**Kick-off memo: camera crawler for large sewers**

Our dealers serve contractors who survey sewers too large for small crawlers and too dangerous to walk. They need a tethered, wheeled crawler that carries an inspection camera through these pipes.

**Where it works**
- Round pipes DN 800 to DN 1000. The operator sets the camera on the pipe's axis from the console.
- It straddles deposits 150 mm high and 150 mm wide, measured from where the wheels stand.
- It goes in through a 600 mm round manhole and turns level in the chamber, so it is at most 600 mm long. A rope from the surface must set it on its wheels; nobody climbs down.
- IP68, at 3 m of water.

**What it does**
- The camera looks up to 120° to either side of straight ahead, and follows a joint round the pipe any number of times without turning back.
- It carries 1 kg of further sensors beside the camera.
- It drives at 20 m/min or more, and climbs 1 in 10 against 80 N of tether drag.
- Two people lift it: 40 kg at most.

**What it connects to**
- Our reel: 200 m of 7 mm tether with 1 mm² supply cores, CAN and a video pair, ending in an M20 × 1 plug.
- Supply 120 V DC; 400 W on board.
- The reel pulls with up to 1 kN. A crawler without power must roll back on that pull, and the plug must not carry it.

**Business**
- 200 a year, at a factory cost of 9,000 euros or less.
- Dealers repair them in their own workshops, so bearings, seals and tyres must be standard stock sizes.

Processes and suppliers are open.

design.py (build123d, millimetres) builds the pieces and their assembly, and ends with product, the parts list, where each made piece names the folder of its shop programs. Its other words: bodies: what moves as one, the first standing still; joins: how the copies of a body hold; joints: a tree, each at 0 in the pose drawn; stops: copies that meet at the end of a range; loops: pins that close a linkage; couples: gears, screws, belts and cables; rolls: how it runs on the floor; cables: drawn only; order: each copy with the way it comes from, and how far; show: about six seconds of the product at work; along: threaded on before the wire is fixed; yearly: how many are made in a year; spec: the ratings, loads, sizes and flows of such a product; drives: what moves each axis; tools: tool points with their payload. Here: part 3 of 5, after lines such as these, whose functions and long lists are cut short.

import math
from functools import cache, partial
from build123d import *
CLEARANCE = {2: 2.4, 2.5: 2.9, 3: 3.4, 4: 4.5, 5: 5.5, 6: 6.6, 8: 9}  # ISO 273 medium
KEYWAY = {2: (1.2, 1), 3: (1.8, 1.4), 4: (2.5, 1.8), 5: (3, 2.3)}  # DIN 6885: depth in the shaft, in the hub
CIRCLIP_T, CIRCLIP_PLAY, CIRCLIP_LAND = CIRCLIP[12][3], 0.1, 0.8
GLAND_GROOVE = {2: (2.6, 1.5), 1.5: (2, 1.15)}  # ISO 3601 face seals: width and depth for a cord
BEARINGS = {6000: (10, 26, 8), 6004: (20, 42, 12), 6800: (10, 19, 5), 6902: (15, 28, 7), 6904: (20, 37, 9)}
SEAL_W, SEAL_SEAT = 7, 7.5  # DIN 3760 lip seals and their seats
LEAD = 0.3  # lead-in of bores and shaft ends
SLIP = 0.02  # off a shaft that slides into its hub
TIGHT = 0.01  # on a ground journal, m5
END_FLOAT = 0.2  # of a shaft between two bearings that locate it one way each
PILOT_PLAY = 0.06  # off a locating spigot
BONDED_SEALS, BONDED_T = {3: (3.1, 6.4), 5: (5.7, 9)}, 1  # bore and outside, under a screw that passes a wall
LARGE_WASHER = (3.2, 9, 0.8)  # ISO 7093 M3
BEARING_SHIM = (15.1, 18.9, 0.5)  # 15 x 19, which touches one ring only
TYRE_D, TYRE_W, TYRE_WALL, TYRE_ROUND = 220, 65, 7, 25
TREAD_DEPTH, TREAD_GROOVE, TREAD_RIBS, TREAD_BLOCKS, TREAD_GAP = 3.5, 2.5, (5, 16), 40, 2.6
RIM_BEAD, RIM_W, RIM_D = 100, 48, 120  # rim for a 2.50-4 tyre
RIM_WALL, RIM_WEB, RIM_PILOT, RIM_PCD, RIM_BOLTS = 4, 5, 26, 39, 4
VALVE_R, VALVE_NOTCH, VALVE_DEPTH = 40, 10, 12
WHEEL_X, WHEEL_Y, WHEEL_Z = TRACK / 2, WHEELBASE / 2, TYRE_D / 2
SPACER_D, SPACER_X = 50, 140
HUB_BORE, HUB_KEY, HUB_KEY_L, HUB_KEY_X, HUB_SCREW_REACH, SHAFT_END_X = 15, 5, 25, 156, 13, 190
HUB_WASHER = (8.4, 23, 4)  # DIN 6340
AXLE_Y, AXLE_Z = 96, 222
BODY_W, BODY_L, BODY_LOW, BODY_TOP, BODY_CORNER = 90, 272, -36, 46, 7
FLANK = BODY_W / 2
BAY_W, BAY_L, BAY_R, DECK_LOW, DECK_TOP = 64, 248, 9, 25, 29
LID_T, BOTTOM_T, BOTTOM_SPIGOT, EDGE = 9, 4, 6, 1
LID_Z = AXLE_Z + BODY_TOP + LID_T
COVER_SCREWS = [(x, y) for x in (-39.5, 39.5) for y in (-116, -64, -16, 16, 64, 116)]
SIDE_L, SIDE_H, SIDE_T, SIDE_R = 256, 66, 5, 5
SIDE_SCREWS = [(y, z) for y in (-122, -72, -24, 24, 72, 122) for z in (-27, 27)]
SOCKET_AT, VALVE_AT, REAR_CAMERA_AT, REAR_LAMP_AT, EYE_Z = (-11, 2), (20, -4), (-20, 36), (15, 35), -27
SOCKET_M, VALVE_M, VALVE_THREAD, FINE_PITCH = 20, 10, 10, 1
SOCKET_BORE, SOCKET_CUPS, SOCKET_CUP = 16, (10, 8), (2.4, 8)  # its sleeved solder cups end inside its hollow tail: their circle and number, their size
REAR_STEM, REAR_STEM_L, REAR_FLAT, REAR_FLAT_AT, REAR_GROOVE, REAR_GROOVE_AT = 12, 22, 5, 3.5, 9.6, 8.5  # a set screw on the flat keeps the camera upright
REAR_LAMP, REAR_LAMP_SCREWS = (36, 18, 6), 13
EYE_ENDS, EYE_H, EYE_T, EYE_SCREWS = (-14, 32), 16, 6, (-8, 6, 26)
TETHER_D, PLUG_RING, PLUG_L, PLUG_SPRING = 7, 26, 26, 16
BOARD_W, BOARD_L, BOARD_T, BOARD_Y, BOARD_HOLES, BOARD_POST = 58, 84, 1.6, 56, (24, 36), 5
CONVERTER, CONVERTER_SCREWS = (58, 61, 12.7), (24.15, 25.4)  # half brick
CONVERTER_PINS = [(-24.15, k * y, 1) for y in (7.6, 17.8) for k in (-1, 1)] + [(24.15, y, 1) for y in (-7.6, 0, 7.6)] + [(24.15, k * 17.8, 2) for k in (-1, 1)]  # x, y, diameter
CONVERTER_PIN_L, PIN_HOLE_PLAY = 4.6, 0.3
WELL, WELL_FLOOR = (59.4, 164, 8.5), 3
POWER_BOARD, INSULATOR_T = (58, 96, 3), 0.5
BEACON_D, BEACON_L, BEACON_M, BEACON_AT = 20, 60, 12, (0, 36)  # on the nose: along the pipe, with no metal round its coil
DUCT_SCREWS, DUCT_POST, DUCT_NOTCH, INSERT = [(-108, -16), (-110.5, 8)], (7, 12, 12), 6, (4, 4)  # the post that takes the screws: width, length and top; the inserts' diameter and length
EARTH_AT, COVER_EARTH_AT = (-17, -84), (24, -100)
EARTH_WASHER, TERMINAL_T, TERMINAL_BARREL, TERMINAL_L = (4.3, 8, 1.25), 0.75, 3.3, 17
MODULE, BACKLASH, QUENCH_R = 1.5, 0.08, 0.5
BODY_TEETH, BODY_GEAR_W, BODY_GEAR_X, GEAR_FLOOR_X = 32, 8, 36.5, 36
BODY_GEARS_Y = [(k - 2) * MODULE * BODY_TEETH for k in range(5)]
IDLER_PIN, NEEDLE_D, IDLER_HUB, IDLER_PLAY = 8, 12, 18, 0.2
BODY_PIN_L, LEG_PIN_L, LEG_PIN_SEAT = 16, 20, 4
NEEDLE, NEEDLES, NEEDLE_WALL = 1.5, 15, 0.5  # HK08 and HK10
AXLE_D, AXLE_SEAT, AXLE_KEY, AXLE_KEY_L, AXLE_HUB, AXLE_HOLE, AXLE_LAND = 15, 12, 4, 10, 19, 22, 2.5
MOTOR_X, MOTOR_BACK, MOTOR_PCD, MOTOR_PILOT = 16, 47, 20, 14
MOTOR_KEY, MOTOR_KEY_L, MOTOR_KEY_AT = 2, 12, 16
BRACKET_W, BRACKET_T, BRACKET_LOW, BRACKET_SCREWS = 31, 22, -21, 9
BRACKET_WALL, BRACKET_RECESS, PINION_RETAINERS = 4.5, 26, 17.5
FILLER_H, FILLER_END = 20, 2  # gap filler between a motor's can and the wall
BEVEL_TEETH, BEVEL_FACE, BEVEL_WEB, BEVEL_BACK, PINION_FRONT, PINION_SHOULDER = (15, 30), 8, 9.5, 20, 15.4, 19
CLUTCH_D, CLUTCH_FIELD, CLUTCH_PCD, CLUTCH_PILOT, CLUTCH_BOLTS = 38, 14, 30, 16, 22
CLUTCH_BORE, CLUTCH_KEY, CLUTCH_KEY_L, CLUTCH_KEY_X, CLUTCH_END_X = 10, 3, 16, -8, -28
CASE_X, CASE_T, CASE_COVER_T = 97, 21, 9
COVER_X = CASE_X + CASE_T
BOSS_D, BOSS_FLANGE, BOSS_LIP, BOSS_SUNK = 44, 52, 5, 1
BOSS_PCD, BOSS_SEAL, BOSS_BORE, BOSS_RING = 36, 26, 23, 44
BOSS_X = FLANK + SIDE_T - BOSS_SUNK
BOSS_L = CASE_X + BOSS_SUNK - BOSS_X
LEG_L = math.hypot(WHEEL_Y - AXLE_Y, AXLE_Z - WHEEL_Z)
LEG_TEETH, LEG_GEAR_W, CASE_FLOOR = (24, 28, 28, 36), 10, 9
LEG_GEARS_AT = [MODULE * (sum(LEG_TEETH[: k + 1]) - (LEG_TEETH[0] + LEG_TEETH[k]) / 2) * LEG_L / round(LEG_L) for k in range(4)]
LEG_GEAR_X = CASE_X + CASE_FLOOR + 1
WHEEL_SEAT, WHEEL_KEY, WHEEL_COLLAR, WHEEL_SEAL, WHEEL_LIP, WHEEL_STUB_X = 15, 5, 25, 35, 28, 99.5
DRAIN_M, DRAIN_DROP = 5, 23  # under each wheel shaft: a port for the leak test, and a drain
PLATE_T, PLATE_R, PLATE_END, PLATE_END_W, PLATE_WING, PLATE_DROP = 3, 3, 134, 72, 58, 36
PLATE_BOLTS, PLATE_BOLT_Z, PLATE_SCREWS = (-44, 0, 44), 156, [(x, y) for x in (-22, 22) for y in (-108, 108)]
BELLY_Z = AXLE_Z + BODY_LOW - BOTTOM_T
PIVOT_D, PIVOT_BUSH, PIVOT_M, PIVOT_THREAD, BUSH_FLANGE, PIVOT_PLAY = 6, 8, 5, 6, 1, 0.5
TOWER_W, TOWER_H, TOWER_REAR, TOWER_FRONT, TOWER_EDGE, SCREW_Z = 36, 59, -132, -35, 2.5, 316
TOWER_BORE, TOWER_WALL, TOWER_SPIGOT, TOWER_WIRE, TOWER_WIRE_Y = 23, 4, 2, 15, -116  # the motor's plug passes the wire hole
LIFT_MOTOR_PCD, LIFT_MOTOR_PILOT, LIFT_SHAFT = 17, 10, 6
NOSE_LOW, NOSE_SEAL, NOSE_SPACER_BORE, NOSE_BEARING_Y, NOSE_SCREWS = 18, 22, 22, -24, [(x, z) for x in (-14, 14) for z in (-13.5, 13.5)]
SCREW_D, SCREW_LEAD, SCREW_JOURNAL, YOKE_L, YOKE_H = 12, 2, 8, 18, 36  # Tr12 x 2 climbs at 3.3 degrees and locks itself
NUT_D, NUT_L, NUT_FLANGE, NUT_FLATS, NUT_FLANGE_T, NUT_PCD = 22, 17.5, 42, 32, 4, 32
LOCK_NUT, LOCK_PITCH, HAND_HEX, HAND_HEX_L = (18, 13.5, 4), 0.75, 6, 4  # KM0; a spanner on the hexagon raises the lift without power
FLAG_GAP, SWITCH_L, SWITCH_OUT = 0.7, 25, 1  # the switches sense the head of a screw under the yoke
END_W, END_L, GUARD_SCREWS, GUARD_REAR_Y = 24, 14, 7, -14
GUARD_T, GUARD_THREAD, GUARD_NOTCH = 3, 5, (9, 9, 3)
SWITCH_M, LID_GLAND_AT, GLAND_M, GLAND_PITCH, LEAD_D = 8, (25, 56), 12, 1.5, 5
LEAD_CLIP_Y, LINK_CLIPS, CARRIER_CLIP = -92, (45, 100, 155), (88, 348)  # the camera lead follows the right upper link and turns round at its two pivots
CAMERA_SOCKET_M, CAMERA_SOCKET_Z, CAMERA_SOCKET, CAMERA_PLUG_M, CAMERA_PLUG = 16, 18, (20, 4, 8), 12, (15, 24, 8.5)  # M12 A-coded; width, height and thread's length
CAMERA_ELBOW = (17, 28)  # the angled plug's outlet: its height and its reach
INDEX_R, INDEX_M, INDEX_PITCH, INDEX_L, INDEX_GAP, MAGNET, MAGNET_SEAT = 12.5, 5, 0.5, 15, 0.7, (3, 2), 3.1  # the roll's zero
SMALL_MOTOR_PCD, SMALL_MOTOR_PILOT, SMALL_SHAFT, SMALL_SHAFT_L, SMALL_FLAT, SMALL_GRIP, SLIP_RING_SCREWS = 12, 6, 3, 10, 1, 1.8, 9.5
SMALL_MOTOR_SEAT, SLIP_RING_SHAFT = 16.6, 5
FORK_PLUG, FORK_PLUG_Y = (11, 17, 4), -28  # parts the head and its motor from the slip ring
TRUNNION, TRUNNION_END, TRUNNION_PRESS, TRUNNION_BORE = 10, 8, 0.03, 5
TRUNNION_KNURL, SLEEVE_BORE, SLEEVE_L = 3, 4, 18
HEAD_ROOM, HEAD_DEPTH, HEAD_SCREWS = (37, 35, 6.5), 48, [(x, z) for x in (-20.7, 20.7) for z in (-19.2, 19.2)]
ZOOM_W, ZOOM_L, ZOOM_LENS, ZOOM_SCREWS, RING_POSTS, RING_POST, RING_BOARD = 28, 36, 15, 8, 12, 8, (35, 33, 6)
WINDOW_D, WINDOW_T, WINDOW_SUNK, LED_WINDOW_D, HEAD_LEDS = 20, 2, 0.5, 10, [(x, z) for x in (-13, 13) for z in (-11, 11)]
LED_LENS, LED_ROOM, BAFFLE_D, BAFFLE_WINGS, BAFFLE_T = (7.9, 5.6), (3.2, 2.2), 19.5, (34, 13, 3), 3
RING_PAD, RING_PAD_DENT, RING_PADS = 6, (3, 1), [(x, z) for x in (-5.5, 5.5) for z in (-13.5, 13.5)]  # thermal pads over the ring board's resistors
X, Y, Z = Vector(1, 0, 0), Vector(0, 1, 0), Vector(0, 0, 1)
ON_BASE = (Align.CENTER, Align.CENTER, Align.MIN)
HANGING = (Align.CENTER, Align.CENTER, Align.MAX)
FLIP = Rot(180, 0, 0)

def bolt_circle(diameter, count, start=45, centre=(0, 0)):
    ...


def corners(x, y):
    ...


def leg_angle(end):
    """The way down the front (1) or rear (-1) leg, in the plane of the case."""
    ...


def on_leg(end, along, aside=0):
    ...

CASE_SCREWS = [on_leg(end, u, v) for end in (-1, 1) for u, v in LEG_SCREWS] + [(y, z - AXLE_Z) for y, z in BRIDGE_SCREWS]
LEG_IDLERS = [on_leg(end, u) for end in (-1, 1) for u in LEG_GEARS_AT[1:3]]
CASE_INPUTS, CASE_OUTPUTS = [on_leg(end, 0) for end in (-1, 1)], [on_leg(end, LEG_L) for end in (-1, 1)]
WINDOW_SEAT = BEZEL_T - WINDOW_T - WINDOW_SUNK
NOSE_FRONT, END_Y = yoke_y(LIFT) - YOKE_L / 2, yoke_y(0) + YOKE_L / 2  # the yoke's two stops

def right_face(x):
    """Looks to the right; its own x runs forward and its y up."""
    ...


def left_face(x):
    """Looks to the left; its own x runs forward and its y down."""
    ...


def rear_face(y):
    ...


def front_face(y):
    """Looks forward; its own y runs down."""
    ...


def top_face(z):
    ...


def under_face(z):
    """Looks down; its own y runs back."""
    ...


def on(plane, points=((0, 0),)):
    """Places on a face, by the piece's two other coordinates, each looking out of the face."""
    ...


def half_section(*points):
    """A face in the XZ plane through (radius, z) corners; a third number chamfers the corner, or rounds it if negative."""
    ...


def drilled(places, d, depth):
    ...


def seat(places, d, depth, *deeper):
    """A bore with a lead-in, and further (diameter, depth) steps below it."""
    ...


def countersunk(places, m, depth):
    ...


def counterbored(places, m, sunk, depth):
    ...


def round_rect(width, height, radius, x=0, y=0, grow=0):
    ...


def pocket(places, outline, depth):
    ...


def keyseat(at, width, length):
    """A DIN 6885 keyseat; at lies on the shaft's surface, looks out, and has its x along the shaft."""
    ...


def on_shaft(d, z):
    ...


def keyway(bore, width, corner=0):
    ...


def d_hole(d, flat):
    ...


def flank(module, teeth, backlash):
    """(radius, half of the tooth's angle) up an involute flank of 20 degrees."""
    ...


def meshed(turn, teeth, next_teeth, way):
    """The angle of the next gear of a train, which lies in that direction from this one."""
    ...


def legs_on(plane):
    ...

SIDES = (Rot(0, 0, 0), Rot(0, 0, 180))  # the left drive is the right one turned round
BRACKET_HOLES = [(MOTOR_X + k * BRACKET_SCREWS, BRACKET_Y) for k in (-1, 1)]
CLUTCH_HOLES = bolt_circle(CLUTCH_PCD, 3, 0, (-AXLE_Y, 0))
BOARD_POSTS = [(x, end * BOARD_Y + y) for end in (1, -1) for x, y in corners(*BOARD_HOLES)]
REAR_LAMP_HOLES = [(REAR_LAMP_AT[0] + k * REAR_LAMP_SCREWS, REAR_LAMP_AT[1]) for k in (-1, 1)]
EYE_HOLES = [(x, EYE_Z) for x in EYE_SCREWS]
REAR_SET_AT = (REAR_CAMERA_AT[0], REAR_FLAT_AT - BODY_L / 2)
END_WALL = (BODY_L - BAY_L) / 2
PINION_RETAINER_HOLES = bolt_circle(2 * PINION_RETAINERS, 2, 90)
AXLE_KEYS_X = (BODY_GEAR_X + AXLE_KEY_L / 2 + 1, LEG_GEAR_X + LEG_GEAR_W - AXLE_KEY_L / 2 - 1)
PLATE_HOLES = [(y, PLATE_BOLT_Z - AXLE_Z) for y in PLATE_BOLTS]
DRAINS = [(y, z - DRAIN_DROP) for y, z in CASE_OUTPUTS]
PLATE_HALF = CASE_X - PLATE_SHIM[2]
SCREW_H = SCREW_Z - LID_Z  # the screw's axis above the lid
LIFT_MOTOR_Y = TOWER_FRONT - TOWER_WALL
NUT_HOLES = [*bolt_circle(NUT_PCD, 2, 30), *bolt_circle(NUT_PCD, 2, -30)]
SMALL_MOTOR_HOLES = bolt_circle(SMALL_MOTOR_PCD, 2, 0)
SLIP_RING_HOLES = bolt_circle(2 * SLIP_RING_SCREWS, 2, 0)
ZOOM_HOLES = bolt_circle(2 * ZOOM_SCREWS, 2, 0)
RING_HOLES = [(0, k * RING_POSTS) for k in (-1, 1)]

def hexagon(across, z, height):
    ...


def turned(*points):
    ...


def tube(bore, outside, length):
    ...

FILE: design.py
@cache
def make_outer_ring(number):
    bore, outside, width = BEARINGS[number]
    inside = (bore + 0.32 * (outside - bore) + 0.5) / 2
    return turned((inside, 0), (outside / 2, 0, LEAD), (outside / 2, width, LEAD), (inside, width))


@cache
def make_needle_cup(width, shaft=IDLER_PIN):
    with BuildPart() as cup:
        Cylinder(shaft / 2 + NEEDLE + NEEDLE_WALL, width, align=ON_BASE)
        fillet(cup.edges().filter_by(GeomType.CIRCLE), 0.8 * NEEDLE_WALL)
        with Locations((0, 0, width / 2)):
            Cylinder(shaft / 2 + NEEDLE, width - 2 * NEEDLE_WALL, mode=Mode.SUBTRACT)
            Cylinder(shaft / 2 + 0.2 * NEEDLE, width, mode=Mode.SUBTRACT)
    return cup.part


@cache
def make_needles(width, shaft=IDLER_PIN):
    middle, room = (shaft + NEEDLE) / 2, width - 2 * NEEDLE_WALL
    with BuildPart() as needles:
        with Locations((0, 0, width / 2)):
            Cylinder(middle + 0.25 * NEEDLE, room - 0.2)  # the cage
            Cylinder(middle - 0.2 * NEEDLE, room, mode=Mode.SUBTRACT)
            with PolarLocations(middle, NEEDLES):
                Cylinder(NEEDLE / 2 - 0.01, room - 0.4 * NEEDLE - 0.6)
    return needles.part


@cache
def make_bush(bore, length):
    """Flanged polymer bush; the flange stands on z = 0."""
    # It is sold oversize for an H7 seat, and drawn as it sits
    inside, outside, end = bore / 2 + SLIP, bore / 2 + 1, BUSH_FLANGE - length
    flange = outside + (2 if bore < 10 else 3)
    return turned((inside, end), (outside, end, LEAD), (outside, 0), (flange, 0), (flange, BUSH_FLANGE), (inside, BUSH_FLANGE))


@cache
def make_lip_seal(shaft, outside):
    """DIN 3760 AS; the air side lies on z = 0."""
    # Rim and lip are sold with their interference, and drawn as they sit
    r, room = shaft / 2, (outside - shaft) / 2
    ring = [(0.93, 0), (1, 0.1), (1, 0.9), (0.93, 1), (0.76, 1), (0.72, 0.28)]
    lip = [(0.3, 0.28), (0.25, 0.42), (0.36, 0.8), (0.23, 0.95), (0, 0.72), (0.2, 0.28), (0, 0.1), (0, 0.04), (0.22, 0)]
    return turned(*[(r + a * room, b * SEAL_W) for a, b in ring], *[(r + a * SEAL_W, b * SEAL_W) for a, b in lip])


@cache
def make_twin_seal(shaft, outside):
    """Type DC: two sprung lips face opposite ways, with grease between them, so it holds pressure from either side."""
    # Rim and lips are sold with their interference, and drawn as they sit
    r, room = shaft / 2, (outside - shaft) / 2
    ring = [(1, 0.1), (0.93, 0), (0.76, 0), (0.72, 0.43)]
    lip = [(0.24, 0.43), (0.22, 0.34), (0.34, 0.14), (0.22, 0.03), (0, 0.16), (0, 0.2), (0.12, 0.43)]
    half = [*[(r + a * room, b * SEAL_W) for a, b in ring], *[(r + a * SEAL_W, b * SEAL_W) for a, b in lip]]
    return turned(*half, *[(radius, SEAL_W - z) for radius, z in half[::-1]])


def ring_line(gland):
    outline, land, cord = gland
    return outline(grow=land + GLAND_GROOVE[cord][0] / 2).faces()[0].outer_wire()


@cache
def make_face_ring(gland):
    """An O-ring as it lies in its groove, under the face at z = 0."""
    cord = gland[2]
    line = Pos(0, 0, -GLAND_GROOVE[cord][1] / 2) * ring_line(gland)
    with BuildPart() as ring:
        with BuildSketch(Plane(line @ 0, z_dir=line % 0)):
            Circle(cord / 2)
        sweep(path=line)
    return ring.part


@cache
def make_round_ring(bore, cord):
    with BuildPart() as ring:
        Torus((bore + cord) / 2, cord / 2)
    return ring.part


@cache
def make_window(d):
    with BuildPart() as glass:
        Cylinder(d / 2, WINDOW_T, align=ON_BASE)
    return glass.part


def make_led_lens():
    (d, height), (room, deep) = LED_LENS, LED_ROOM
    return turned((room / 2, 0), (room / 2 + 0.7, 0), (d / 2, deep + 1), (d / 2, height), (0, height), (0, deep), (room / 2, deep))


def make_thermal_pad():
    """The bezel squeezes it by a fifth, like the baffle. It is drawn with the dent that the ring board's resistor leaves in it."""
    with BuildPart() as pad:
        Box(RING_PAD, RING_PAD, BAFFLE_T, align=ON_BASE)
        Box(RING_PAD, *RING_PAD_DENT, align=ON_BASE, mode=Mode.SUBTRACT)
    return pad.part


# ================================================================ bought: tyres
TYRE_MIDDLE, TYRE_TALL = (TYRE_D + RIM_BEAD) / 4, (TYRE_D - RIM_BEAD) / 2


def tyre_section(shrink):
    return Plane.XZ * round_rect(TYRE_TALL, TYRE_W, TYRE_ROUND, TYRE_MIDDLE, grow=-shrink)


def band(inner, outer, low, high):
    return half_section((inner, low), (outer, low), (outer, high), (inner, high))


@cache
def make_tyre():
    bead, flange, skin = RIM_BEAD / 2, RIM_D / 2 + 0.5, tyre_section(-1) - tyre_section(TREAD_DEPTH)
    tread = lambda low, high, start=TYRE_MIDDLE: (skin & band(start, TYRE_D, low, high)).faces()[0]
    with BuildPart() as tyre:
        revolve(tyre_section(0) + band(bead, flange, -RIM_W / 2, RIM_W / 2), Axis.Z)
        revolve(tyre_section(TYRE_WALL) + band(bead - 1, TYRE_MIDDLE, -RIM_W / 4, RIM_W / 4), Axis.Z, mode=Mode.SUBTRACT)
        for way in (-1, 1):
            revolve(band(bead - 1, flange, way * RIM_W / 2, way * TYRE_W), Axis.Z, mode=Mode.SUBTRACT)
            for rib in TREAD_RIBS:
                revolve(tread(way * rib - TREAD_GROOVE / 2, way * rib + TREAD_GROOVE / 2), Axis.Z, mode=Mode.SUBTRACT)
        inner, outer = TREAD_RIBS
        deeper = tyre_section(-2) - tyre_section(TREAD_DEPTH - 0.5)
        rows = [(-TYRE_W, -outer, 0), (-outer, -inner, 0.5), (-inner, inner, 0), (inner, outer, 0.5), (outer, TYRE_W, 0)]
        for low, high, stagger in rows:  # cross grooves part the ribs into blocks
            gap = TREAD_GAP * (1.3 if abs(low + high) > TYRE_W else 0.7)
            groove = Solid.revolve((deeper & band(TYRE_MIDDLE + 9, TYRE_D, low, high)).faces()[0], gap, Axis.Z)
            with PolarLocations(0, TREAD_BLOCKS, 1 + stagger * 360 / TREAD_BLOCKS):
                add(groove, mode=Mode.SUBTRACT)
    return tyre.part


@cache
def make_inner_tube():
    stem, lift = 4, 6
    with BuildPart() as inner:
        revolve(tyre_section(TYRE_WALL + 0.2), Axis.Z)
        with Locations(Location((VALVE_R, 0, lift), (0, 90, 0))):
            Cylinder(stem - 0.3, TYRE_MIDDLE - VALVE_R, align=ON_BASE)
        with Locations((VALVE_R, 0, lift - stem)):
            Cylinder(stem, RIM_W / 2 + stem, align=ON_BASE)  # bent valve with its cap
        revolve(tyre_section(TYRE_WALL + 1.5), Axis.Z, mode=Mode.SUBTRACT)
    return inner.part


# ================================================================ bought: drives
# gear motors: diameter and length of gearhead, motor and encoder; pilot; shaft; screws as (thread, depth, places)
DRIVE_MOTOR = ((30, 40), (26, 64), (22, 12)), MOTOR_PILOT, 8, (3, 7, bolt_circle(MOTOR_PCD, 4))
LIFT_MOTOR = ((22, 28), (21.6, 40), (18, 8)), LIFT_MOTOR_PILOT, LIFT_SHAFT, (2, 5, bolt_circle(LIFT_MOTOR_PCD, 4))
CAMERA_MOTOR = ((16, 18), (15.6, 19), (14, 5)), SMALL_MOTOR_PILOT, SMALL_SHAFT, (2, 4.5, SMALL_MOTOR_HOLES)

DRIVE_SHAFT_L, LIFT_SHAFT_L, LIFT_FLAT, SHAFT_INSIDE, PLANET_CARRIER = 24, 14, 2.5, 5, (12, 2)


def motor_length(motor):
    return sum(length for _, length in motor[0])


def gear_motor(motor):
    stages, pilot, shaft, (m, depth, holes) = motor
    with BuildPart() as case:
        z = 0
        for d, length in stages:
            with Locations((0, 0, z)):
                Cylinder(d / 2, length, align=HANGING)
            z -= length
        Cylinder((pilot - SLIP) / 2, 1.5, align=ON_BASE)
        drilled(on(top_face(1.5)), shaft + 0.06, SHAFT_INSIDE + 1.6)
        drilled(on(top_face(0), holes), m, depth)
    return case.part


def motor_shaft(d, length, flat):
    with BuildPart() as shaft:
        revolve(half_section((0, -SHAFT_INSIDE), (d / 2, -SHAFT_INSIDE), (d / 2, length, 0.2), (0, length)), Axis.Z)
        with Locations((flat, 0, 4)):
            Box(d, d, length, align=(Align.MIN, Align.CENTER, Align.MIN), mode=Mode.SUBTRACT)
    return shaft.part


def make_drive_motor():
    d, thickness = PLANET_CARRIER
    with BuildPart() as case:
        add(gear_motor(DRIVE_MOTOR))
        drilled(on(under_face(-SHAFT_INSIDE - 0.1)), d + 1, thickness + 0.2)
    return case.part


def make_drive_motor_shaft():
    d = DRIVE_MOTOR[2]
    with BuildPart() as shaft:
        revolve(half_section((0, -SHAFT_INSIDE), (d / 2, -SHAFT_INSIDE), (d / 2, DRIVE_SHAFT_L, 0.2), (0, DRIVE_SHAFT_L)), Axis.Z)
        with Locations((0, 0, -SHAFT_INSIDE)):
            Cylinder(PLANET_CARRIER[0] / 2, PLANET_CARRIER[1], align=ON_BASE)
        keyseat(on_shaft(d, MOTOR_KEY_AT), MOTOR_KEY, MOTOR_KEY_L)
    return shaft.part


def make_gap_filler():
    """As it has set, in the motor's coordinates."""
    (_, gearhead), (d, can), _ = DRIVE_MOTOR[0]
    with BuildPart() as filler:
        with BuildSketch(top_face(-gearhead - FILLER_END)):
            Rectangle(BAY_W / 2 - MOTOR_X, FILLER_H, align=(Align.MIN, Align.CENTER))
            Circle(d / 2, mode=Mode.SUBTRACT)
        extrude(amount=2 * FILLER_END - can)
    return filler.part


def make_lift_motor():
    return gear_motor(LIFT_MOTOR)


def make_lift_motor_shaft():
    return motor_shaft(LIFT_SHAFT, LIFT_SHAFT_L, LIFT_FLAT)


def make_camera_motor():
    return gear_motor(CAMERA_MOTOR)


def make_camera_motor_shaft():
    return motor_shaft(SMALL_SHAFT, SMALL_SHAFT_L, SMALL_FLAT)


def bevel_gear(teeth, mate, front, *back):
    """Straight bevel teeth about the cone's apex; the gear lies toward -z. front is its face's depth, back the corners behind the teeth."""
    cone = math.atan2(teeth, mate)
    slant, virtual = MODULE * math.hypot(teeth, mate) / 2, teeth / math.cos(cone)
    along, out = Vector(math.sin(cone), 0, -math.cos(cone)), Vector(math.cos(cone), 0, math.sin(cone))
    toe, pitch = 1 - BEVEL_FACE / slant, MODULE * virtual / 2
    side = flank(MODULE, virtual, 2.5 * BACKLASH)
    side.insert(0, (side[0][0] - 0.6, side[0][1]))
    heel = [along * slant + out * (r * math.cos(a) - pitch) + Y * (r * math.sin(a)) for r, a in [(r, -a) for r, a in side] + side[::-1]]
    tooth = Solid.make_loft([Wire.make_polygon(heel), Wire.make_polygon([p * toe for p in heel])], ruled=True)
    root = along * slant - out * (1.25 * MODULE)
    small, large = root * (toe - 0.02), root * 1.02
    with BuildPart() as gear:
        revolve(half_section((0, -front), (small.X - 0.6, -front), (small.X, small.Z), (large.X, large.Z), *back, (0, back[-1][1])), Axis.Z)
        with PolarLocations(0, teeth):
            add(tooth)
    return gear.part


@cache
def make_bevel_pinion():
    (hub, _, width), heel = BEARINGS[6902], BRACKET_T - MOTOR_BACK
    radius, length = (hub + TIGHT) / 2, 2 * width - heel
    with BuildPart() as pinion:
        add(bevel_gear(*BEVEL_TEETH, PINION_FRONT, (PINION_SHOULDER / 2, heel), (radius, heel), (radius, -length, LEAD)))
        drilled(on(top_face(0)), DRIVE_MOTOR[2] + SLIP, length)
        pocket(on(top_face(0)), keyway(DRIVE_MOTOR[2], MOTOR_KEY), length)
    return pinion.part


@cache
def make_bevel_wheel():
    with BuildPart() as wheel:
        add(bevel_gear(*BEVEL_TEETH[::-1], BEVEL_WEB, (21, -15.5), (15, -15.5), (15, -BEVEL_BACK)))
        drilled(on(top_face(0)), CLUTCH_PILOT + SLIP, BEVEL_BACK)
        drilled(on(top_face(0), bolt_circle(CLUTCH_BOLTS, 4)), CLEARANCE[3], BEVEL_BACK)
    return wheel.part


CLUTCH_L = BAY_W / 2 + MOTOR_X - BEVEL_BACK  # from the wall to the bevel wheel


@cache
def make_clutch_field():
    with BuildPart() as field:
        Cylinder(CLUTCH_D / 2, CLUTCH_FIELD, align=ON_BASE)
        Cylinder((AXLE_HOLE - PILOT_PLAY) / 2, 1, align=HANGING)
        drilled(on(top_face(CLUTCH_FIELD)), CLUTCH_BORE + SLIP, CLUTCH_FIELD - 2)
        drilled(on(under_face(0), bolt_circle(CLUTCH_PCD, 3, 180)), 3, 7)
    return field.part


@cache
def make_clutch_rotor():
    # Rotor and toothed armature part without current; they are one piece, engaged
    low, rim, end = CLUTCH_FIELD + 0.2, CLUTCH_D / 2 - 1, CLUTCH_L + 7
    with BuildPart() as rotor:
        revolve(half_section((CLUTCH_BORE / 2, low), (rim, low), (rim, CLUTCH_L, 0.5), (CLUTCH_PILOT / 2, CLUTCH_L), (CLUTCH_PILOT / 2, end, LEAD), (CLUTCH_BORE / 2, end)), Axis.Z)
        pocket(on(top_face(end)), keyway(CLUTCH_BORE, CLUTCH_KEY), end)
        drilled(on(top_face(CLUTCH_L), bolt_circle(CLUTCH_BOLTS, 4)), 3, 7)
    return rotor.part


SCREW_TAIL = TOWER_FRONT + TOWER_SPIGOT + 0.5


def make_lead_screw():
    """z is its distance forward."""
    # The thread begins beyond the land that the seal runs on; it is drawn plain
    journal, _, width = BEARINGS[6000]
    shoulder, end, seat_r = NOSE_BEARING_Y + width, END_Y + END_L + BUSH_FLANGE + END_FLOAT, (journal + TIGHT) / 2
    rear = [(0, SCREW_TAIL), (journal / 2, SCREW_TAIL, LEAD), (journal / 2, NOSE_BEARING_Y), (seat_r, NOSE_BEARING_Y), (seat_r, shoulder)]
    with BuildPart() as screw:
        revolve(half_section(*rear, (SCREW_D / 2, shoulder, LEAD), (SCREW_D / 2, END_Y - 0.5, 1), (SCREW_JOURNAL / 2, END_Y - 0.5), (SCREW_JOURNAL / 2, end, LEAD), (0, end)), Axis.Z)
        hexagon(HAND_HEX, end, HAND_HEX_L)
        pocket(on(under_face(SCREW_TAIL)), d_hole(LIFT_SHAFT + SLIP, LIFT_FLAT + SLIP), LIFT_MOTOR_Y + LIFT_SHAFT_L + 0.5 - SCREW_TAIL)  # for the motor's shaft
    return screw.part


def make_lead_nut():
    """The front of its flange lies on z = 0."""
    with BuildPart() as nut:
        with BuildSketch():
            Circle(NUT_FLANGE / 2)
            Rectangle(2 * NUT_FLANGE, NUT_FLATS, mode=Mode.INTERSECT)
        extrude(amount=-NUT_FLANGE_T)
        Cylinder((NUT_D - SLIP) / 2, NUT_L, align=HANGING)
        drilled(on(top_face(0)), SCREW_D + 0.1, NUT_L)
        countersunk(on(top_face(0), NUT_HOLES), 4, NUT_FLANGE_T)
    return nut.part


# ================================================================ bought: electrics
SLIP_RING_L, SLIP_RING_BORE = 20, 4.2


def make_slip_ring_stator():
    with BuildPart() as stator:
        extrude(round_rect(25, 15, 7.5), amount=2)
        Cylinder(6.2, SLIP_RING_L, align=ON_BASE)
        drilled(on(top_face(2), SLIP_RING_HOLES), CLEARANCE[2.5], 2)
        drilled(on(under_face(0)), SLIP_RING_SHAFT + 0.1, 6)
    return stator.part


def make_slip_ring_rotor():
    return turned((SLIP_RING_BORE / 2, -9), (SLIP_RING_SHAFT / 2, -9), (SLIP_RING_SHAFT / 2, 5.9), (0, 5.9), (0, 2), (SLIP_RING_BORE / 2, 2))


def make_zoom_camera():
    with BuildPart() as camera:
        extrude(round_rect(ZOOM_W, ZOOM_W, 2), amount=ZOOM_L)
        Cylinder(ZOOM_LENS / 2, HEAD_DEPTH + WINDOW_SEAT - 0.5, align=ON_BASE)
        drilled(on(under_face(0), ZOOM_HOLES), 3, 6)
        drilled(on(top_face(ZOOM_L), RING_HOLES), 2, 4)
    return camera.part


def make_rear_camera():
    stem, half = (REAR_STEM - 2 * SLIP) / 2, GLAND_GROOVE[1.5][0] / 2
    groove = [(radius, k * half - REAR_GROOVE_AT) for radius, k in ((stem, -1), (REAR_GROOVE / 2, -1), (REAR_GROOVE / 2, 1), (stem, 1))]
    with BuildPart() as camera:
        revolve(half_section((0, -REAR_STEM_L), (stem, -REAR_STEM_L, LEAD), *groove, (stem, 0), (7.5, 0), (7.5, 3, 0.6), (5, 3), (4.5, 2.2), (0, 2.2)), Axis.Z)
        with Locations((0, REAR_FLAT, -REAR_FLAT_AT)):
            Box(REAR_STEM, 2, 3.2, align=(Align.CENTER, Align.MIN, Align.CENTER), mode=Mode.SUBTRACT)
    return camera.part


def make_rear_lamp():
    width, height, thick = REAR_LAMP
    with BuildPart() as lamp:
        extrude(round_rect(width, height, 3), amount=thick)
        chamfer(lamp.edges().group_by(Axis.Z)[-1], 0.8)
        Cylinder(2.2, END_WALL, align=HANGING)  # its leads are potted in this stem
        pocket(on(top_face(thick)), round_rect(17, 12, 3), 0.5)
        counterbored(on(top_face(thick), [(k * REAR_LAMP_SCREWS, 0) for k in (-1, 1)]), 3, thick - 2, thick)
    return lamp.part


def make_fill_valve():
    with BuildPart() as valve:
        revolve(half_section((0, -VALVE_THREAD), (VALVE_M / 2, -VALVE_THREAD), (VALVE_M / 2, 0), (6, 0), (6, 5), (8, 5), (8, 16, -3), (0, 16)), Axis.Z)
        hexagon(15, 0, 4)
    return valve.part


SOCKET_FLANGE, SOCKET_NOSE = 4, 10


def make_tether_socket():
    r = SOCKET_M / 2
    with BuildPart() as socket:
        revolve(half_section((0, -END_WALL), (r, -END_WALL), (r, SOCKET_FLANGE + SOCKET_NOSE, 0.5), (0, SOCKET_FLANGE + SOCKET_NOSE)), Axis.Z)
        with BuildSketch():
            Circle(15)
            Rectangle(27, 30, mode=Mode.INTERSECT)
        extrude(amount=SOCKET_FLANGE)
        seat(on(under_face(-END_WALL)), SOCKET_BORE, END_WALL)
        with Locations(*bolt_circle(*SOCKET_CUPS)):
            Cylinder(SOCKET_CUP[0] / 2, SOCKET_CUP[1], align=HANGING)
    return socket.part


PLUG_TAIL = PLUG_L + PLUG_SPRING


def make_tether_plug():
    # Its coupling nut turns on the keyed insert; both are one piece
    ring, bore, nose = PLUG_RING / 2, TETHER_D / 2, SOCKET_NOSE - 0.5
    coils = [(5.5 - (k % 2) * 0.8, PLUG_L + k * PLUG_SPRING / 8) for k in range(9)]
    with BuildPart() as plug:
        revolve(half_section((SOCKET_M / 2, 0), (ring, 0, 0.5), (ring, 14, 1.5), (8, 14), (8, PLUG_L, 1.5), *coils, (bore, PLUG_TAIL), (bore, PLUG_L), (0, PLUG_L), (0, nose), (SOCKET_M / 2, nose)), Axis.Z)
        with PolarLocations(ring + 0.6, 12):
            Cylinder(1.4, 11, align=ON_BASE, mode=Mode.SUBTRACT)  # grip
    return plug.part


def make_camera_socket():
    (flange, height, tail), mate, floor = CAMERA_SOCKET, CAMERA_PLUG_M / 2, CAMERA_SOCKET[1] - CAMERA_PLUG[2] - 0.5
    with BuildPart() as socket:
        revolve(half_section((0, -tail), (CAMERA_SOCKET_M / 2, -tail, 0.7), (CAMERA_SOCKET_M / 2, 0), (flange / 2, 0), (flange / 2, height, 0.4), (mate, height), (mate, floor), (0, floor)), Axis.Z)
        with PolarLocations(flange / 2, 2):
            Box(2, flange, height, align=ON_BASE, mode=Mode.SUBTRACT)  # spanner flats
    return socket.part


def make_camera_plug():
    # Its coupling ring turns on the keyed insert; both are one piece
    (d, length, nose), (height, reach), mate, bore = CAMERA_PLUG, CAMERA_ELBOW, CAMERA_PLUG_M / 2, LEAD_D / 2
    outlet = turned((0, 0), (d / 2 - 2, 0), (d / 2 - 2, reach - 12), (bore + 1.5, reach - 8), (bore + 1, reach), (bore, reach), (bore, reach - 8), (0, reach - 8))
    with BuildPart() as plug:
        revolve(half_section((0, -nose), (mate, -nose, 0.4), (mate, 0), (d / 2, 0, 0.4), (d / 2, 9, 0.4), (d / 2 - 1, 9), (d / 2 - 1, length, -1), (0, length)), Axis.Z)
        add(on(right_face(0), [(0, height)])[0] * outlet)
        with PolarLocations(d / 2 + 0.3, 16):
            Cylinder(0.8, 9, align=ON_BASE, mode=Mode.SUBTRACT)  # grip
    return plug.part


def make_fork_connector():
    # Both halves are one piece, latched
    with BuildPart() as connector:
        Box(*FORK_PLUG, align=ON_BASE)
    return connector.part


def make_index_switch():
    return turned((0, 0), (INDEX_M / 2, 0, LEAD), (INDEX_M / 2, INDEX_L), (0, INDEX_L))


GLAND_H = 19


@cache
def make_cable_gland():
    r = GLAND_M / 2
    with BuildPart() as gland:
        revolve(half_section((0, -6), (r, -6, 0.7), (r, 12), (6.7, 12), (6.7, GLAND_H, -3), (0, GLAND_H)), Axis.Z)
        hexagon(14, 0, 4.6)
        hexagon(14, 5.6, 6.6)
        drilled(on(top_face(GLAND_H)), LEAD_D, GLAND_H + 6)
    return gland.part


SWITCH_TOP = SCREW_H - YOKE_H / 2 - 4 - FLAG_GAP  # set by its thread, then locked


@cache
def make_limit_switch():
    with BuildPart() as switch:
        with Locations((0, 0, SWITCH_TOP)):
            Cylinder(SWITCH_M / 2, SWITCH_L, align=HANGING)
        hexagon(13, 0, 4)
    return switch.part


def make_ring_terminal():
    with BuildPart() as terminal:
        with BuildSketch():
            Circle(4)
            Rectangle(6.8, 0.85 * TERMINAL_BARREL, align=(Align.MIN, Align.CENTER))
            Circle(CLEARANCE[4] / 2 - 0.1, mode=Mode.SUBTRACT)
        extrude(amount=TERMINAL_T)
        with BuildSketch(right_face(6.2)):
            with Locations((0, TERMINAL_BARREL / 2)):
                Circle(TERMINAL_BARREL / 2)
                Circle(TERMINAL_BARREL / 2 - TERMINAL_T, mode=Mode.SUBTRACT)
        extrude(amount=4.8)
    return terminal.part


def make_terminal_sleeve():
    with BuildPart() as sleeve:
        with BuildSketch(right_face(TERMINAL_L)):
            with Locations((0, TERMINAL_BARREL / 2)):
                Circle(TERMINAL_BARREL / 2 + 0.5)
                Circle(TERMINAL_BARREL / 2 + 0.03, mode=Mode.SUBTRACT)
        extrude(amount=-10)
    return sleeve.part


def make_cable_sleeve():
    return tube(SLEEVE_BORE, TRUNNION_BORE - 2 * SLIP, SLEEVE_L)


def make_converter():
    width, length, height = CONVERTER
    with BuildPart() as brick:
        extrude(round_rect(width, length, 2), amount=height)
        drilled(on(top_face(height), corners(*CONVERTER_SCREWS)), 3, height)
        for x, y, d in CONVERTER_PINS:
            with Locations((x, y, height)):
                Cylinder(d / 2, CONVERTER_PIN_L, align=ON_BASE)
    return brick.part


def make_beacon():
    with BuildPart() as beacon:
        revolve(half_section((0, -END_WALL), (BEACON_M / 2, -END_WALL, 0.6), (BEACON_M / 2, 0), (BEACON_D / 2, 0), (BEACON_D / 2, BEACON_L, -6), (0, BEACON_L)), Axis.Z)
        with Locations(*[(k * BEACON_D / 2, 0, 2) for k in (-1, 1)]):
            Box(3, BEACON_D, 8, align=ON_BASE, mode=Mode.SUBTRACT)  # spanner flats
    return beacon.part


# ================================================================ layout and order of assembly
PLACES, BODIES, JOINS, JOINTS, COUPLES, LOOPS = {}, {"frame": []}, [], [], [], []


def numbers(vector):
    return [round(v, 4) for v in Vector(vector)]


def axis_of(at):
    return Plane(at).z_dir


def last(piece):
    return f"{piece}-{len(PLACES[piece])}"


def put(piece, places, body="frame", way=1, travel=30, **joined):
    """Adds copies of a piece and gives their step of assembly. They come from their own +z or -z, or from a direction; joined gives a host for each kind of join."""
    places, names = places if isinstance(places, list) else [places], []
    for at in places:
        PLACES.setdefault(piece, []).append(at)
        names.append(last(piece))
    BODIES.setdefault(body, []).extend(names)
    JOINS.extend([name, host, how] for name in names for how, host in joined.items())
    return {"put": names, "from": numbers(axis_of(places[0]) * way if isinstance(way, int) else way), "travel": travel}


def unit(first, *others):
    return {**first, "put": [name for step in (first, *others) for name in step["put"]]}


def group(name, steps, *path):
    """Builds the steps aside; path leads from the group's place outward."""
    way = {"path": [numbers(move) for move in path]} if len(path) > 1 else {"from": numbers(path[0].normalized()), "travel": round(path[0].length)}
    return [{"group": name, "steps": steps}, {"put": [f"@{name}"], **way}]


def bearing(number, at, housing_body, shaft_body, way):
    """The inner ring is pressed on its shaft; the outer one slips into its H7 seat."""
    return unit(put(f"Bearing {number} outer ring", at, housing_body, way), put(f"Bearing {number} inner ring", at, shaft_body))


def runs_in(shaft, number, count=1):
    rings = len(PLACES[f"Bearing {number} inner ring"])
    JOINS.extend([f"Bearing {number} inner ring-{rings - k}", shaft, "press"] for k in range(count))


def sealed_screws(m, length, places, body="frame"):
    """Button screws that pass a wall, each on its bonded seal."""
    seals = [unit(put(f"Bonded ring {m}", at, body), put(f"Bonded lip {m}", at, body)) for at in places]
    return [*seals, put(f"Button screw M{m}x{length}", [at * Pos(0, 0, BONDED_T) for at in places], body)]


def key_at(shaft, d, width, z):
    return shaft * on_shaft(d, z) * Pos(0, 0, -KEYWAY[width][0])


def hinge(name, at, axis=X, on_body="frame", moves=None, **more):
    JOINTS.append({"name": name, "type": "hinge", "on": on_body, "moves": moves or name, "at": numbers(at), "axis": numbers(axis), **more})


def mesh(follower, driver):
    """Two spur gears, each as (joint, copy, teeth)."""
    COUPLES.append({"follows": follower[0], "drive": driver[0], "ratio": -driver[2] / follower[2], "between": [follower[1], driver[1]]})


def train_of(gears):
    for driver, follower in zip(gears, gears[1:]):
        mesh(follower, driver)


HULL = Pos(0, 0, AXLE_Z)
HANDS = ("right", "left")


def across(side, x, point=(0, 0), turn=0):
    """A place on one side of the hull, looking outward; point is (forward, up) on the right side and (back, up) on the left, from the middle between its axles."""
    return side * HULL * right_face(x).location * Pos(*point) * Rot(0, 0, turn)


def from_middle(side, x, points):
    return [across(side, x, point) for point in points]


def end_name(side, end):
    return f"{HANDS[SIDES.index(side)]} {'front' if (side * Pos(0, end, 0)).position.Y > 0 else 'rear'}"


def axle_name(side, end):
    return f"{HANDS[SIDES.index(side)]} drive" if end > 0 else f"{end_name(side, end)} axle"


def idler_on_pin(piece, name, at, width, out):
    steps = [put(piece, at, name), unit(put(f"Needle cup {width}", at, name, press=last(piece)), put(f"Needles {width}", at, name))]
    hinge(name, at.position)
    return group(name, steps, out * 30)


def drive_unit(side):
    """Clutch with its bevel wheel, then the motor with its pinion, from below."""
    hand, out, ahead = HANDS[SIDES.index(side)], axis_of(across(side, 0)), (side * Pos(Y)).position
    axle, motor, centre = axle_name(side, 1), f"{hand} motor", (AXLE_Y, 0)
    wall, apex = across(side, -BAY_W / 2, centre), across(side, MOTOR_X, centre)
    clutch = [
        unit(put("Clutch field", wall), put("Clutch rotor", wall, axle)),
        put("Bevel wheel", apex, axle),
        put("Cap screw M3x16", [apex * Pos(*p, -BEVEL_WEB) for p in bolt_circle(CLUTCH_BOLTS, 4)], axle, glue=last("Clutch rotor")),
    ]
    steps = group(f"{hand} clutch", clutch, out * 1.5, -Z * 70)
    steps.append(put("Countersunk screw M3x10", from_middle(SIDES[side is SIDES[0]], GEAR_FLOOR_X, CLUTCH_HOLES)))
    tip = side * HULL * Plane((MOTOR_X, AXLE_Y, 0), x_dir=X, z_dir=Y).location
    face = tip * Pos(0, 0, -MOTOR_BACK)
    front, pinion = face * Pos(0, 0, BRACKET_T), [put("Bevel pinion", tip, motor)]
    pinion += [bearing(6902, front * Pos(0, 0, -k * BEARINGS[6902][2]), "frame", motor, -1) for k in (1, 2)]
    runs_in(last("Bevel pinion"), 6902, 2)
    gearmotor = [
        unit(put("Drive motor", face), put("Drive motor shaft", face, motor)),
        put("Key 2x12", key_at(face, DRIVE_MOTOR[2], MOTOR_KEY, MOTOR_KEY_AT), motor, travel=10),
        put("Motor bracket", face * Rot(0, 0, 180)),
        put("Cap screw M3x10", [face * Pos(*p, BRACKET_WALL) for p in bolt_circle(MOTOR_PCD, 4)]),
        *group(f"{hand} pinion", pinion, ahead * 30),
        put("Large washer", [front * Pos(*p) for p in PINION_RETAINER_HOLES]),
        put("Button screw M3x6", [front * Pos(*p, LARGE_WASHER[2]) for p in PINION_RETAINER_HOLES], glue=last("Motor bracket")),
    ]
    steps += group(f"{hand} gear motor", gearmotor, -ahead * 7, -Z * 70)
    steps.append(put("Countersunk screw M4x12", [side * HULL * at for at in on(top_face(DECK_TOP), BRACKET_HOLES)]))
    steps.append({"put": put("Gap filler", face, glue="Body-1")["put"], "in_place": "poured"})
    hinge(motor, tip.position, ahead)
    COUPLES.append({"follows": motor, "drive": axle, "ratio": -out.X * BEVEL_TEETH[1] / BEVEL_TEETH[0], "between": [last("Bevel pinion"), last("Bevel wheel")]})
    return steps


def boss_unit(side, end):
    name, centre, piece = axle_name(side, end), (end * AXLE_Y, 0), "Driven axle" if end > 0 else "Idle axle"
    at, width = partial(across, side, point=centre), BEARINGS[6902][2]
    steps = [put("Boss", at(BOSS_X))]
    steps += [
        put("Boss seal", at(BOSS_X + BOSS_L - width - SEAL_SEAT + SEAL_W) * FLIP, way=-1, press=last("Boss")),
        bearing(6902, at(BOSS_X + BOSS_L - width), "frame", name, 1),
        put(piece, at(0), name, -1, 130),
        bearing(6902, at(BOSS_X), "frame", name, -1) | {"travel": 100},
        put("Key 4x10", [key_at(at(0), AXLE_SEAT, AXLE_KEY, z) for z in AXLE_KEYS_X], name),
    ]
    runs_in(last(piece), 6902, 2)
    hinge(name, at(0).position)
    return group(f"{end_name(side, end)} boss", steps, axis_of(at(0)) * 100)


def body_side(side):
    """The idlers, then the side cover with its two bosses and their axles."""
    hand, out = HANDS[SIDES.index(side)], axis_of(across(side, 0))
    steps, train = [put("Body idler pin", from_middle(side, BAY_W / 2, [(y, 0) for y in BODY_GEARS_Y[1:-1]]), press="Body-1")], []
    for k, y in enumerate(BODY_GEARS_Y[3:0:-1], 1):
        steps += idler_on_pin("Body idler", f"{hand} body idler {k}", across(side, BODY_GEAR_X, (y, 0), k % 2 * 180 / BODY_TEETH), BODY_GEAR_W, out)
        train.append((f"{hand} body idler {k}", last("Body idler"), BODY_TEETH))
    steps.append(put("Side ring", across(side, FLANK)))
    cover = [put("Side cover", across(side, FLANK)), put("Boss ring", from_middle(side, BOSS_X, CASE_INPUTS))]
    for end in (1, -1):
        name, centre = axle_name(side, end), (end * AXLE_Y, 0)
        cover += boss_unit(side, end)
        cover += [
            put("Countersunk screw M4x12", [at * FLIP for at in from_middle(side, FLANK, bolt_circle(BOSS_PCD, 4, centre=centre))]),
            put("Axle gear", across(side, BODY_GEAR_X, centre), name, -1, 90),
            put("Circlip 12", across(side, BODY_GEAR_X - CIRCLIP_T, centre), name, -1, 90, snap=last("Driven axle" if end > 0 else "Idle axle")),
        ]
        train.insert(0 if end > 0 else 4, (name, last("Axle gear"), BODY_TEETH))
    cover.append(put("Key 3x16", key_at(across(side, 0, (AXLE_Y, 0)), CLUTCH_BORE, CLUTCH_KEY, CLUTCH_KEY_X), axle_name(side, 1)))
    train_of(train if side is SIDES[0] else train[::-1])  # all gears count their turns from the front wheel
    return [*steps, *group(f"{hand} side cover", cover, out * 100), put("Countersunk screw M4x12", from_middle(side, FLANK + SIDE_T, SIDE_SCREWS))]


def leg_turns(end):
    turns = [0]
    for teeth, next_teeth in zip(LEG_TEETH, LEG_TEETH[1:]):
        turns.append(meshed(turns[-1], teeth, next_teeth, leg_angle(end)))
    return turns


def wheel_at(side, end, x):
    return across(side, x, on_leg(end, LEG_L), leg_turns(end)[-1])


def side_case(side):
    hand, out, pin_x = HANDS[SIDES.index(side)], axis_of(across(side, 0)), CASE_X + CASE_FLOOR - LEG_PIN_SEAT
    wheel = lambda end: f"{end_name(side, end)} wheel"
    case = [
        put("Gear case", across(side, CASE_X)),
        put("Leg idler pin", from_middle(side, pin_x, LEG_IDLERS)),
        *sealed_screws(5, 12, [at * FLIP for at in from_middle(side, CASE_X, LEG_IDLERS)]),
        *sealed_screws(DRAIN_M, 8, [at * FLIP for at in from_middle(side, CASE_X, DRAINS)]),
        put("Boss ring", [at * FLIP for at in from_middle(side, CASE_X + BOSS_SUNK, CASE_INPUTS)]),
    ]
    cover = [put("Case cover", across(side, COVER_X))]
    cover.append(put("Wheel seal", [wheel_at(side, end, COVER_X + BEARINGS[6004][2] + SEAL_SEAT) * FLIP for end in (-1, 1)], press=last("Case cover")))
    steps = group(f"{hand} case", case, out * 40)
    steps.append(put("Countersunk screw M4x16", from_middle(side, CASE_X + CASE_FLOOR, [p for c in CASE_INPUTS for p in bolt_circle(BOSS_PCD, 4, centre=c)])))
    for end in (-1, 1):
        axle, turns, shaft = axle_name(side, end), leg_turns(end), wheel_at(side, end, 0)
        axle_copy = f"{'Driven' if end > 0 else 'Idle'} axle-{SIDES.index(side) + 1}"
        steps.append(put("Input gear", across(side, LEG_GEAR_X, on_leg(end, 0)), axle))
        steps.append(put("Circlip 12", across(side, LEG_GEAR_X + LEG_GEAR_W, on_leg(end, 0)), axle, snap=axle_copy))
        train = [(axle, last("Input gear"), LEG_TEETH[0])]
        for k in (1, 2):
            name = f"{end_name(side, end)} idler {k}"
            steps += idler_on_pin("Leg idler", name, across(side, LEG_GEAR_X, on_leg(end, LEG_GEARS_AT[k]), turns[k]), LEG_GEAR_W, out)
            train.append((name, last("Leg idler"), LEG_TEETH[k]))
        output = [
            put("Wheel shaft", shaft, wheel(end)),
            put("Key 5x10", key_at(shaft, WHEEL_SEAT, WHEEL_KEY, LEG_GEAR_X + LEG_GEAR_W / 2), wheel(end)),
            put("Wheel gear", wheel_at(side, end, LEG_GEAR_X), wheel(end), -1, press=last("Wheel shaft")),
            put("Bearing shim", wheel_at(side, end, LEG_GEAR_X - BEARING_SHIM[2]), wheel(end), -1),
            bearing(6902, wheel_at(side, end, WHEEL_STUB_X), "frame", wheel(end), -1),
            bearing(6004, wheel_at(side, end, COVER_X), "frame", wheel(end), 1) | {"travel": 90},
        ]
        steps += group(f"{end_name(side, end)} wheel shaft", output, out * 30)
        for number in (6902, 6004):
            runs_in(last("Wheel shaft"), number)
        train.append((wheel(end), last("Wheel gear"), LEG_TEETH[-1]))
        hinge(wheel(end), shaft.position)
        train_of(train[::-1] if "front" in wheel(end) else train)
    steps.append(put("Leg ring", [across(side, COVER_X) * at for at in legs_on(Plane.XY)]))
    return [*steps, *group(f"{hand} case cover", cover, out * 90), put("Cap screw M4x12", from_middle(side, COVER_X + 4, CASE_SCREWS))]


def wheel_unit(side, end):
    name, middle, face = f"{end_name(side, end)} wheel", wheel_at(side, end, WHEEL_X), WHEEL_X + RIM_WEB
    wheel = [
        put("Hub spacer", wheel_at(side, end, SPACER_X), name),
        put("Rim half", middle * FLIP, name, -1, 50),
        unit(put("Tyre", middle, name, travel=70), put("Inner tube", middle, name)),
        put("Rim half", middle, name, travel=50),
        put("Cap screw M5x16", [wheel_at(side, end, face) * Pos(*p) for p in bolt_circle(RIM_PCD, RIM_BOLTS)], name, glue=last("Hub spacer")),
    ]
    TYRES.append([name, last("Tyre")])
    return [
        put("Key 5x25", key_at(wheel_at(side, end, 0), HUB_BORE, HUB_KEY, HUB_KEY_X), name, travel=10),
        *group(name, wheel, axis_of(middle) * 70),
        put("Wheel washer", wheel_at(side, end, face), name),
        put("Cap screw M8x20", wheel_at(side, end, face + HUB_WASHER[2]), name, glue=f"Wheel shaft-{len(TYRES)}"),
    ]


EARTH = HULL * on(under_face(DECK_LOW), [EARTH_AT])[0] * Rot(0, 0, 90)
COVER_EARTH = HULL * on(top_face(BODY_LOW + BOTTOM_SPIGOT), [COVER_EARTH_AT])[0] * Rot(0, 0, 90)
WELL_Z = BODY_LOW - BOTTOM_T + WELL_FLOOR
POWER_Z = WELL_Z + CONVERTER[2] + BOARD_T  # the power board's solder side; its parts hang beside the converter


def earth_stud(at):
    """The toothed washer bites through the anodising."""
    ring = at * Pos(0, 0, EARTH_WASHER[2])
    return [
        put("Contact washer", at, travel=70),
        unit(put("Ring terminal", ring, travel=70), put("Terminal sleeve", ring)),
        put("Button screw M4x6", ring * Pos(0, 0, TERMINAL_T), travel=70),
    ]

def wire_duct():
    duct = [put("Wire duct", HULL), put("Insert M3", [HULL * at for at in on(left_face(-BAY_W / 2), DUCT_SCREWS)], press="Wire duct-1")]
    return [
        put("Tether socket", HULL * on(rear_face(-BODY_L / 2), [SOCKET_AT])[0]),
        *group("wire duct", duct, -Z * 70),
        put("Countersunk screw M3x8", [HULL * at for at in on(left_face(-GEAR_FLOOR_X), DUCT_SCREWS)]),
    ]


def hull_fittings():
    rear, deck = rear_face(-BODY_L / 2), top_face(DECK_TOP)
    at = lambda plane, points: [HULL * place for place in on(plane, points)]
    camera = [put("Rear camera", at(rear, [REAR_CAMERA_AT])), put("Rear camera ring", at(rear.offset(-REAR_GROOVE_AT), [REAR_CAMERA_AT]), way=-1)]
    steps = [
        put("Fill valve", at(rear, [VALVE_AT])),
        *group("rear camera", camera, -Y * 30),
        put("Set screw M3x5", at(top_face(BODY_TOP), [REAR_SET_AT]), glue="Body-1"),
        put("Small ring", at(rear, [REAR_LAMP_AT])),
        put("Rear lamp", at(rear, [REAR_LAMP_AT])),
        put("Cap screw M3x8", at(rear.offset(2), REAR_LAMP_HOLES)),
        put("Tow eye", at(rear, [(0, EYE_Z)])),
        put("Cap screw M5x12", at(rear.offset(EYE_T), EYE_HOLES), glue="Body-1"),
        put("Beacon", at(front_face(BODY_L / 2), [BEACON_AT])),
        put("Standoff M3x5", at(deck, BOARD_POSTS)),
        put("Drive board", at(deck.offset(BOARD_POST), [(0, -BOARD_Y)])),
        put("Control board", at(deck.offset(BOARD_POST), [(0, BOARD_Y)])),
        put("Cap screw M3x5", at(deck.offset(BOARD_POST + BOARD_T), BOARD_POSTS)),
        put("Bay ring", at(under_face(BODY_LOW), [(0, 0)])),
    ]
    posts = corners(*CONVERTER_SCREWS)
    supply = [
        put("Converter", at(top_face(WELL_Z), [(0, 0)])),
        put("Power board", at(under_face(POWER_Z), [(0, 0)]), way=-1, solder="Converter-1"),
        put("Nylon standoff", at(top_face(POWER_Z), posts)),
        put("Insulator", at(top_face(POWER_Z + BOARD_POST), [(0, 0)])),
        put("Button screw M3x4", at(top_face(POWER_Z + BOARD_POST + INSULATOR_T), posts)),
    ]
    bottom = [
        put("Bottom cover", HULL * Pos(0, 0, BODY_LOW)),
        *group("supply", supply, Z * 30),  # its baseplate lies on heat-conducting paste
        *sealed_screws(3, 10, at(under_face(BODY_LOW - BOTTOM_T), posts)),
        *earth_stud(COVER_EARTH),
    ]
    return [*steps, *group("bottom cover", bottom, -Z * 40), put("Countersunk screw M4x12", at(under_face(BODY_LOW - BOTTOM_T), COVER_SCREWS))]


def cross_plate():
    return [
        put("Cross plate", Pos(0, 0, BELLY_Z), way=-1, travel=120),
        *[put("Shim", from_middle(side, PLATE_HALF, PLATE_HOLES), way=-Z, travel=50) for side in SIDES],
        *[put("Button screw M6x16", [at * FLIP for at in from_middle(side, PLATE_HALF - PLATE_T, PLATE_HOLES)]) for side in SIDES],
        put("Button screw M4x8", on(under_face(BELLY_Z - PLATE_T), PLATE_SCREWS)),
    ]


LEAD_CLIPS = [Pos(GUARD_SCREWS, GUARD_REAR_Y, LID_Z + TOWER_H + GUARD_T), Pos(GUARD_SCREWS, LEAD_CLIP_Y, LID_Z + TOWER_H)]


def along_screw(y):
    return front_face(y).location * Pos(0, -SCREW_Z)
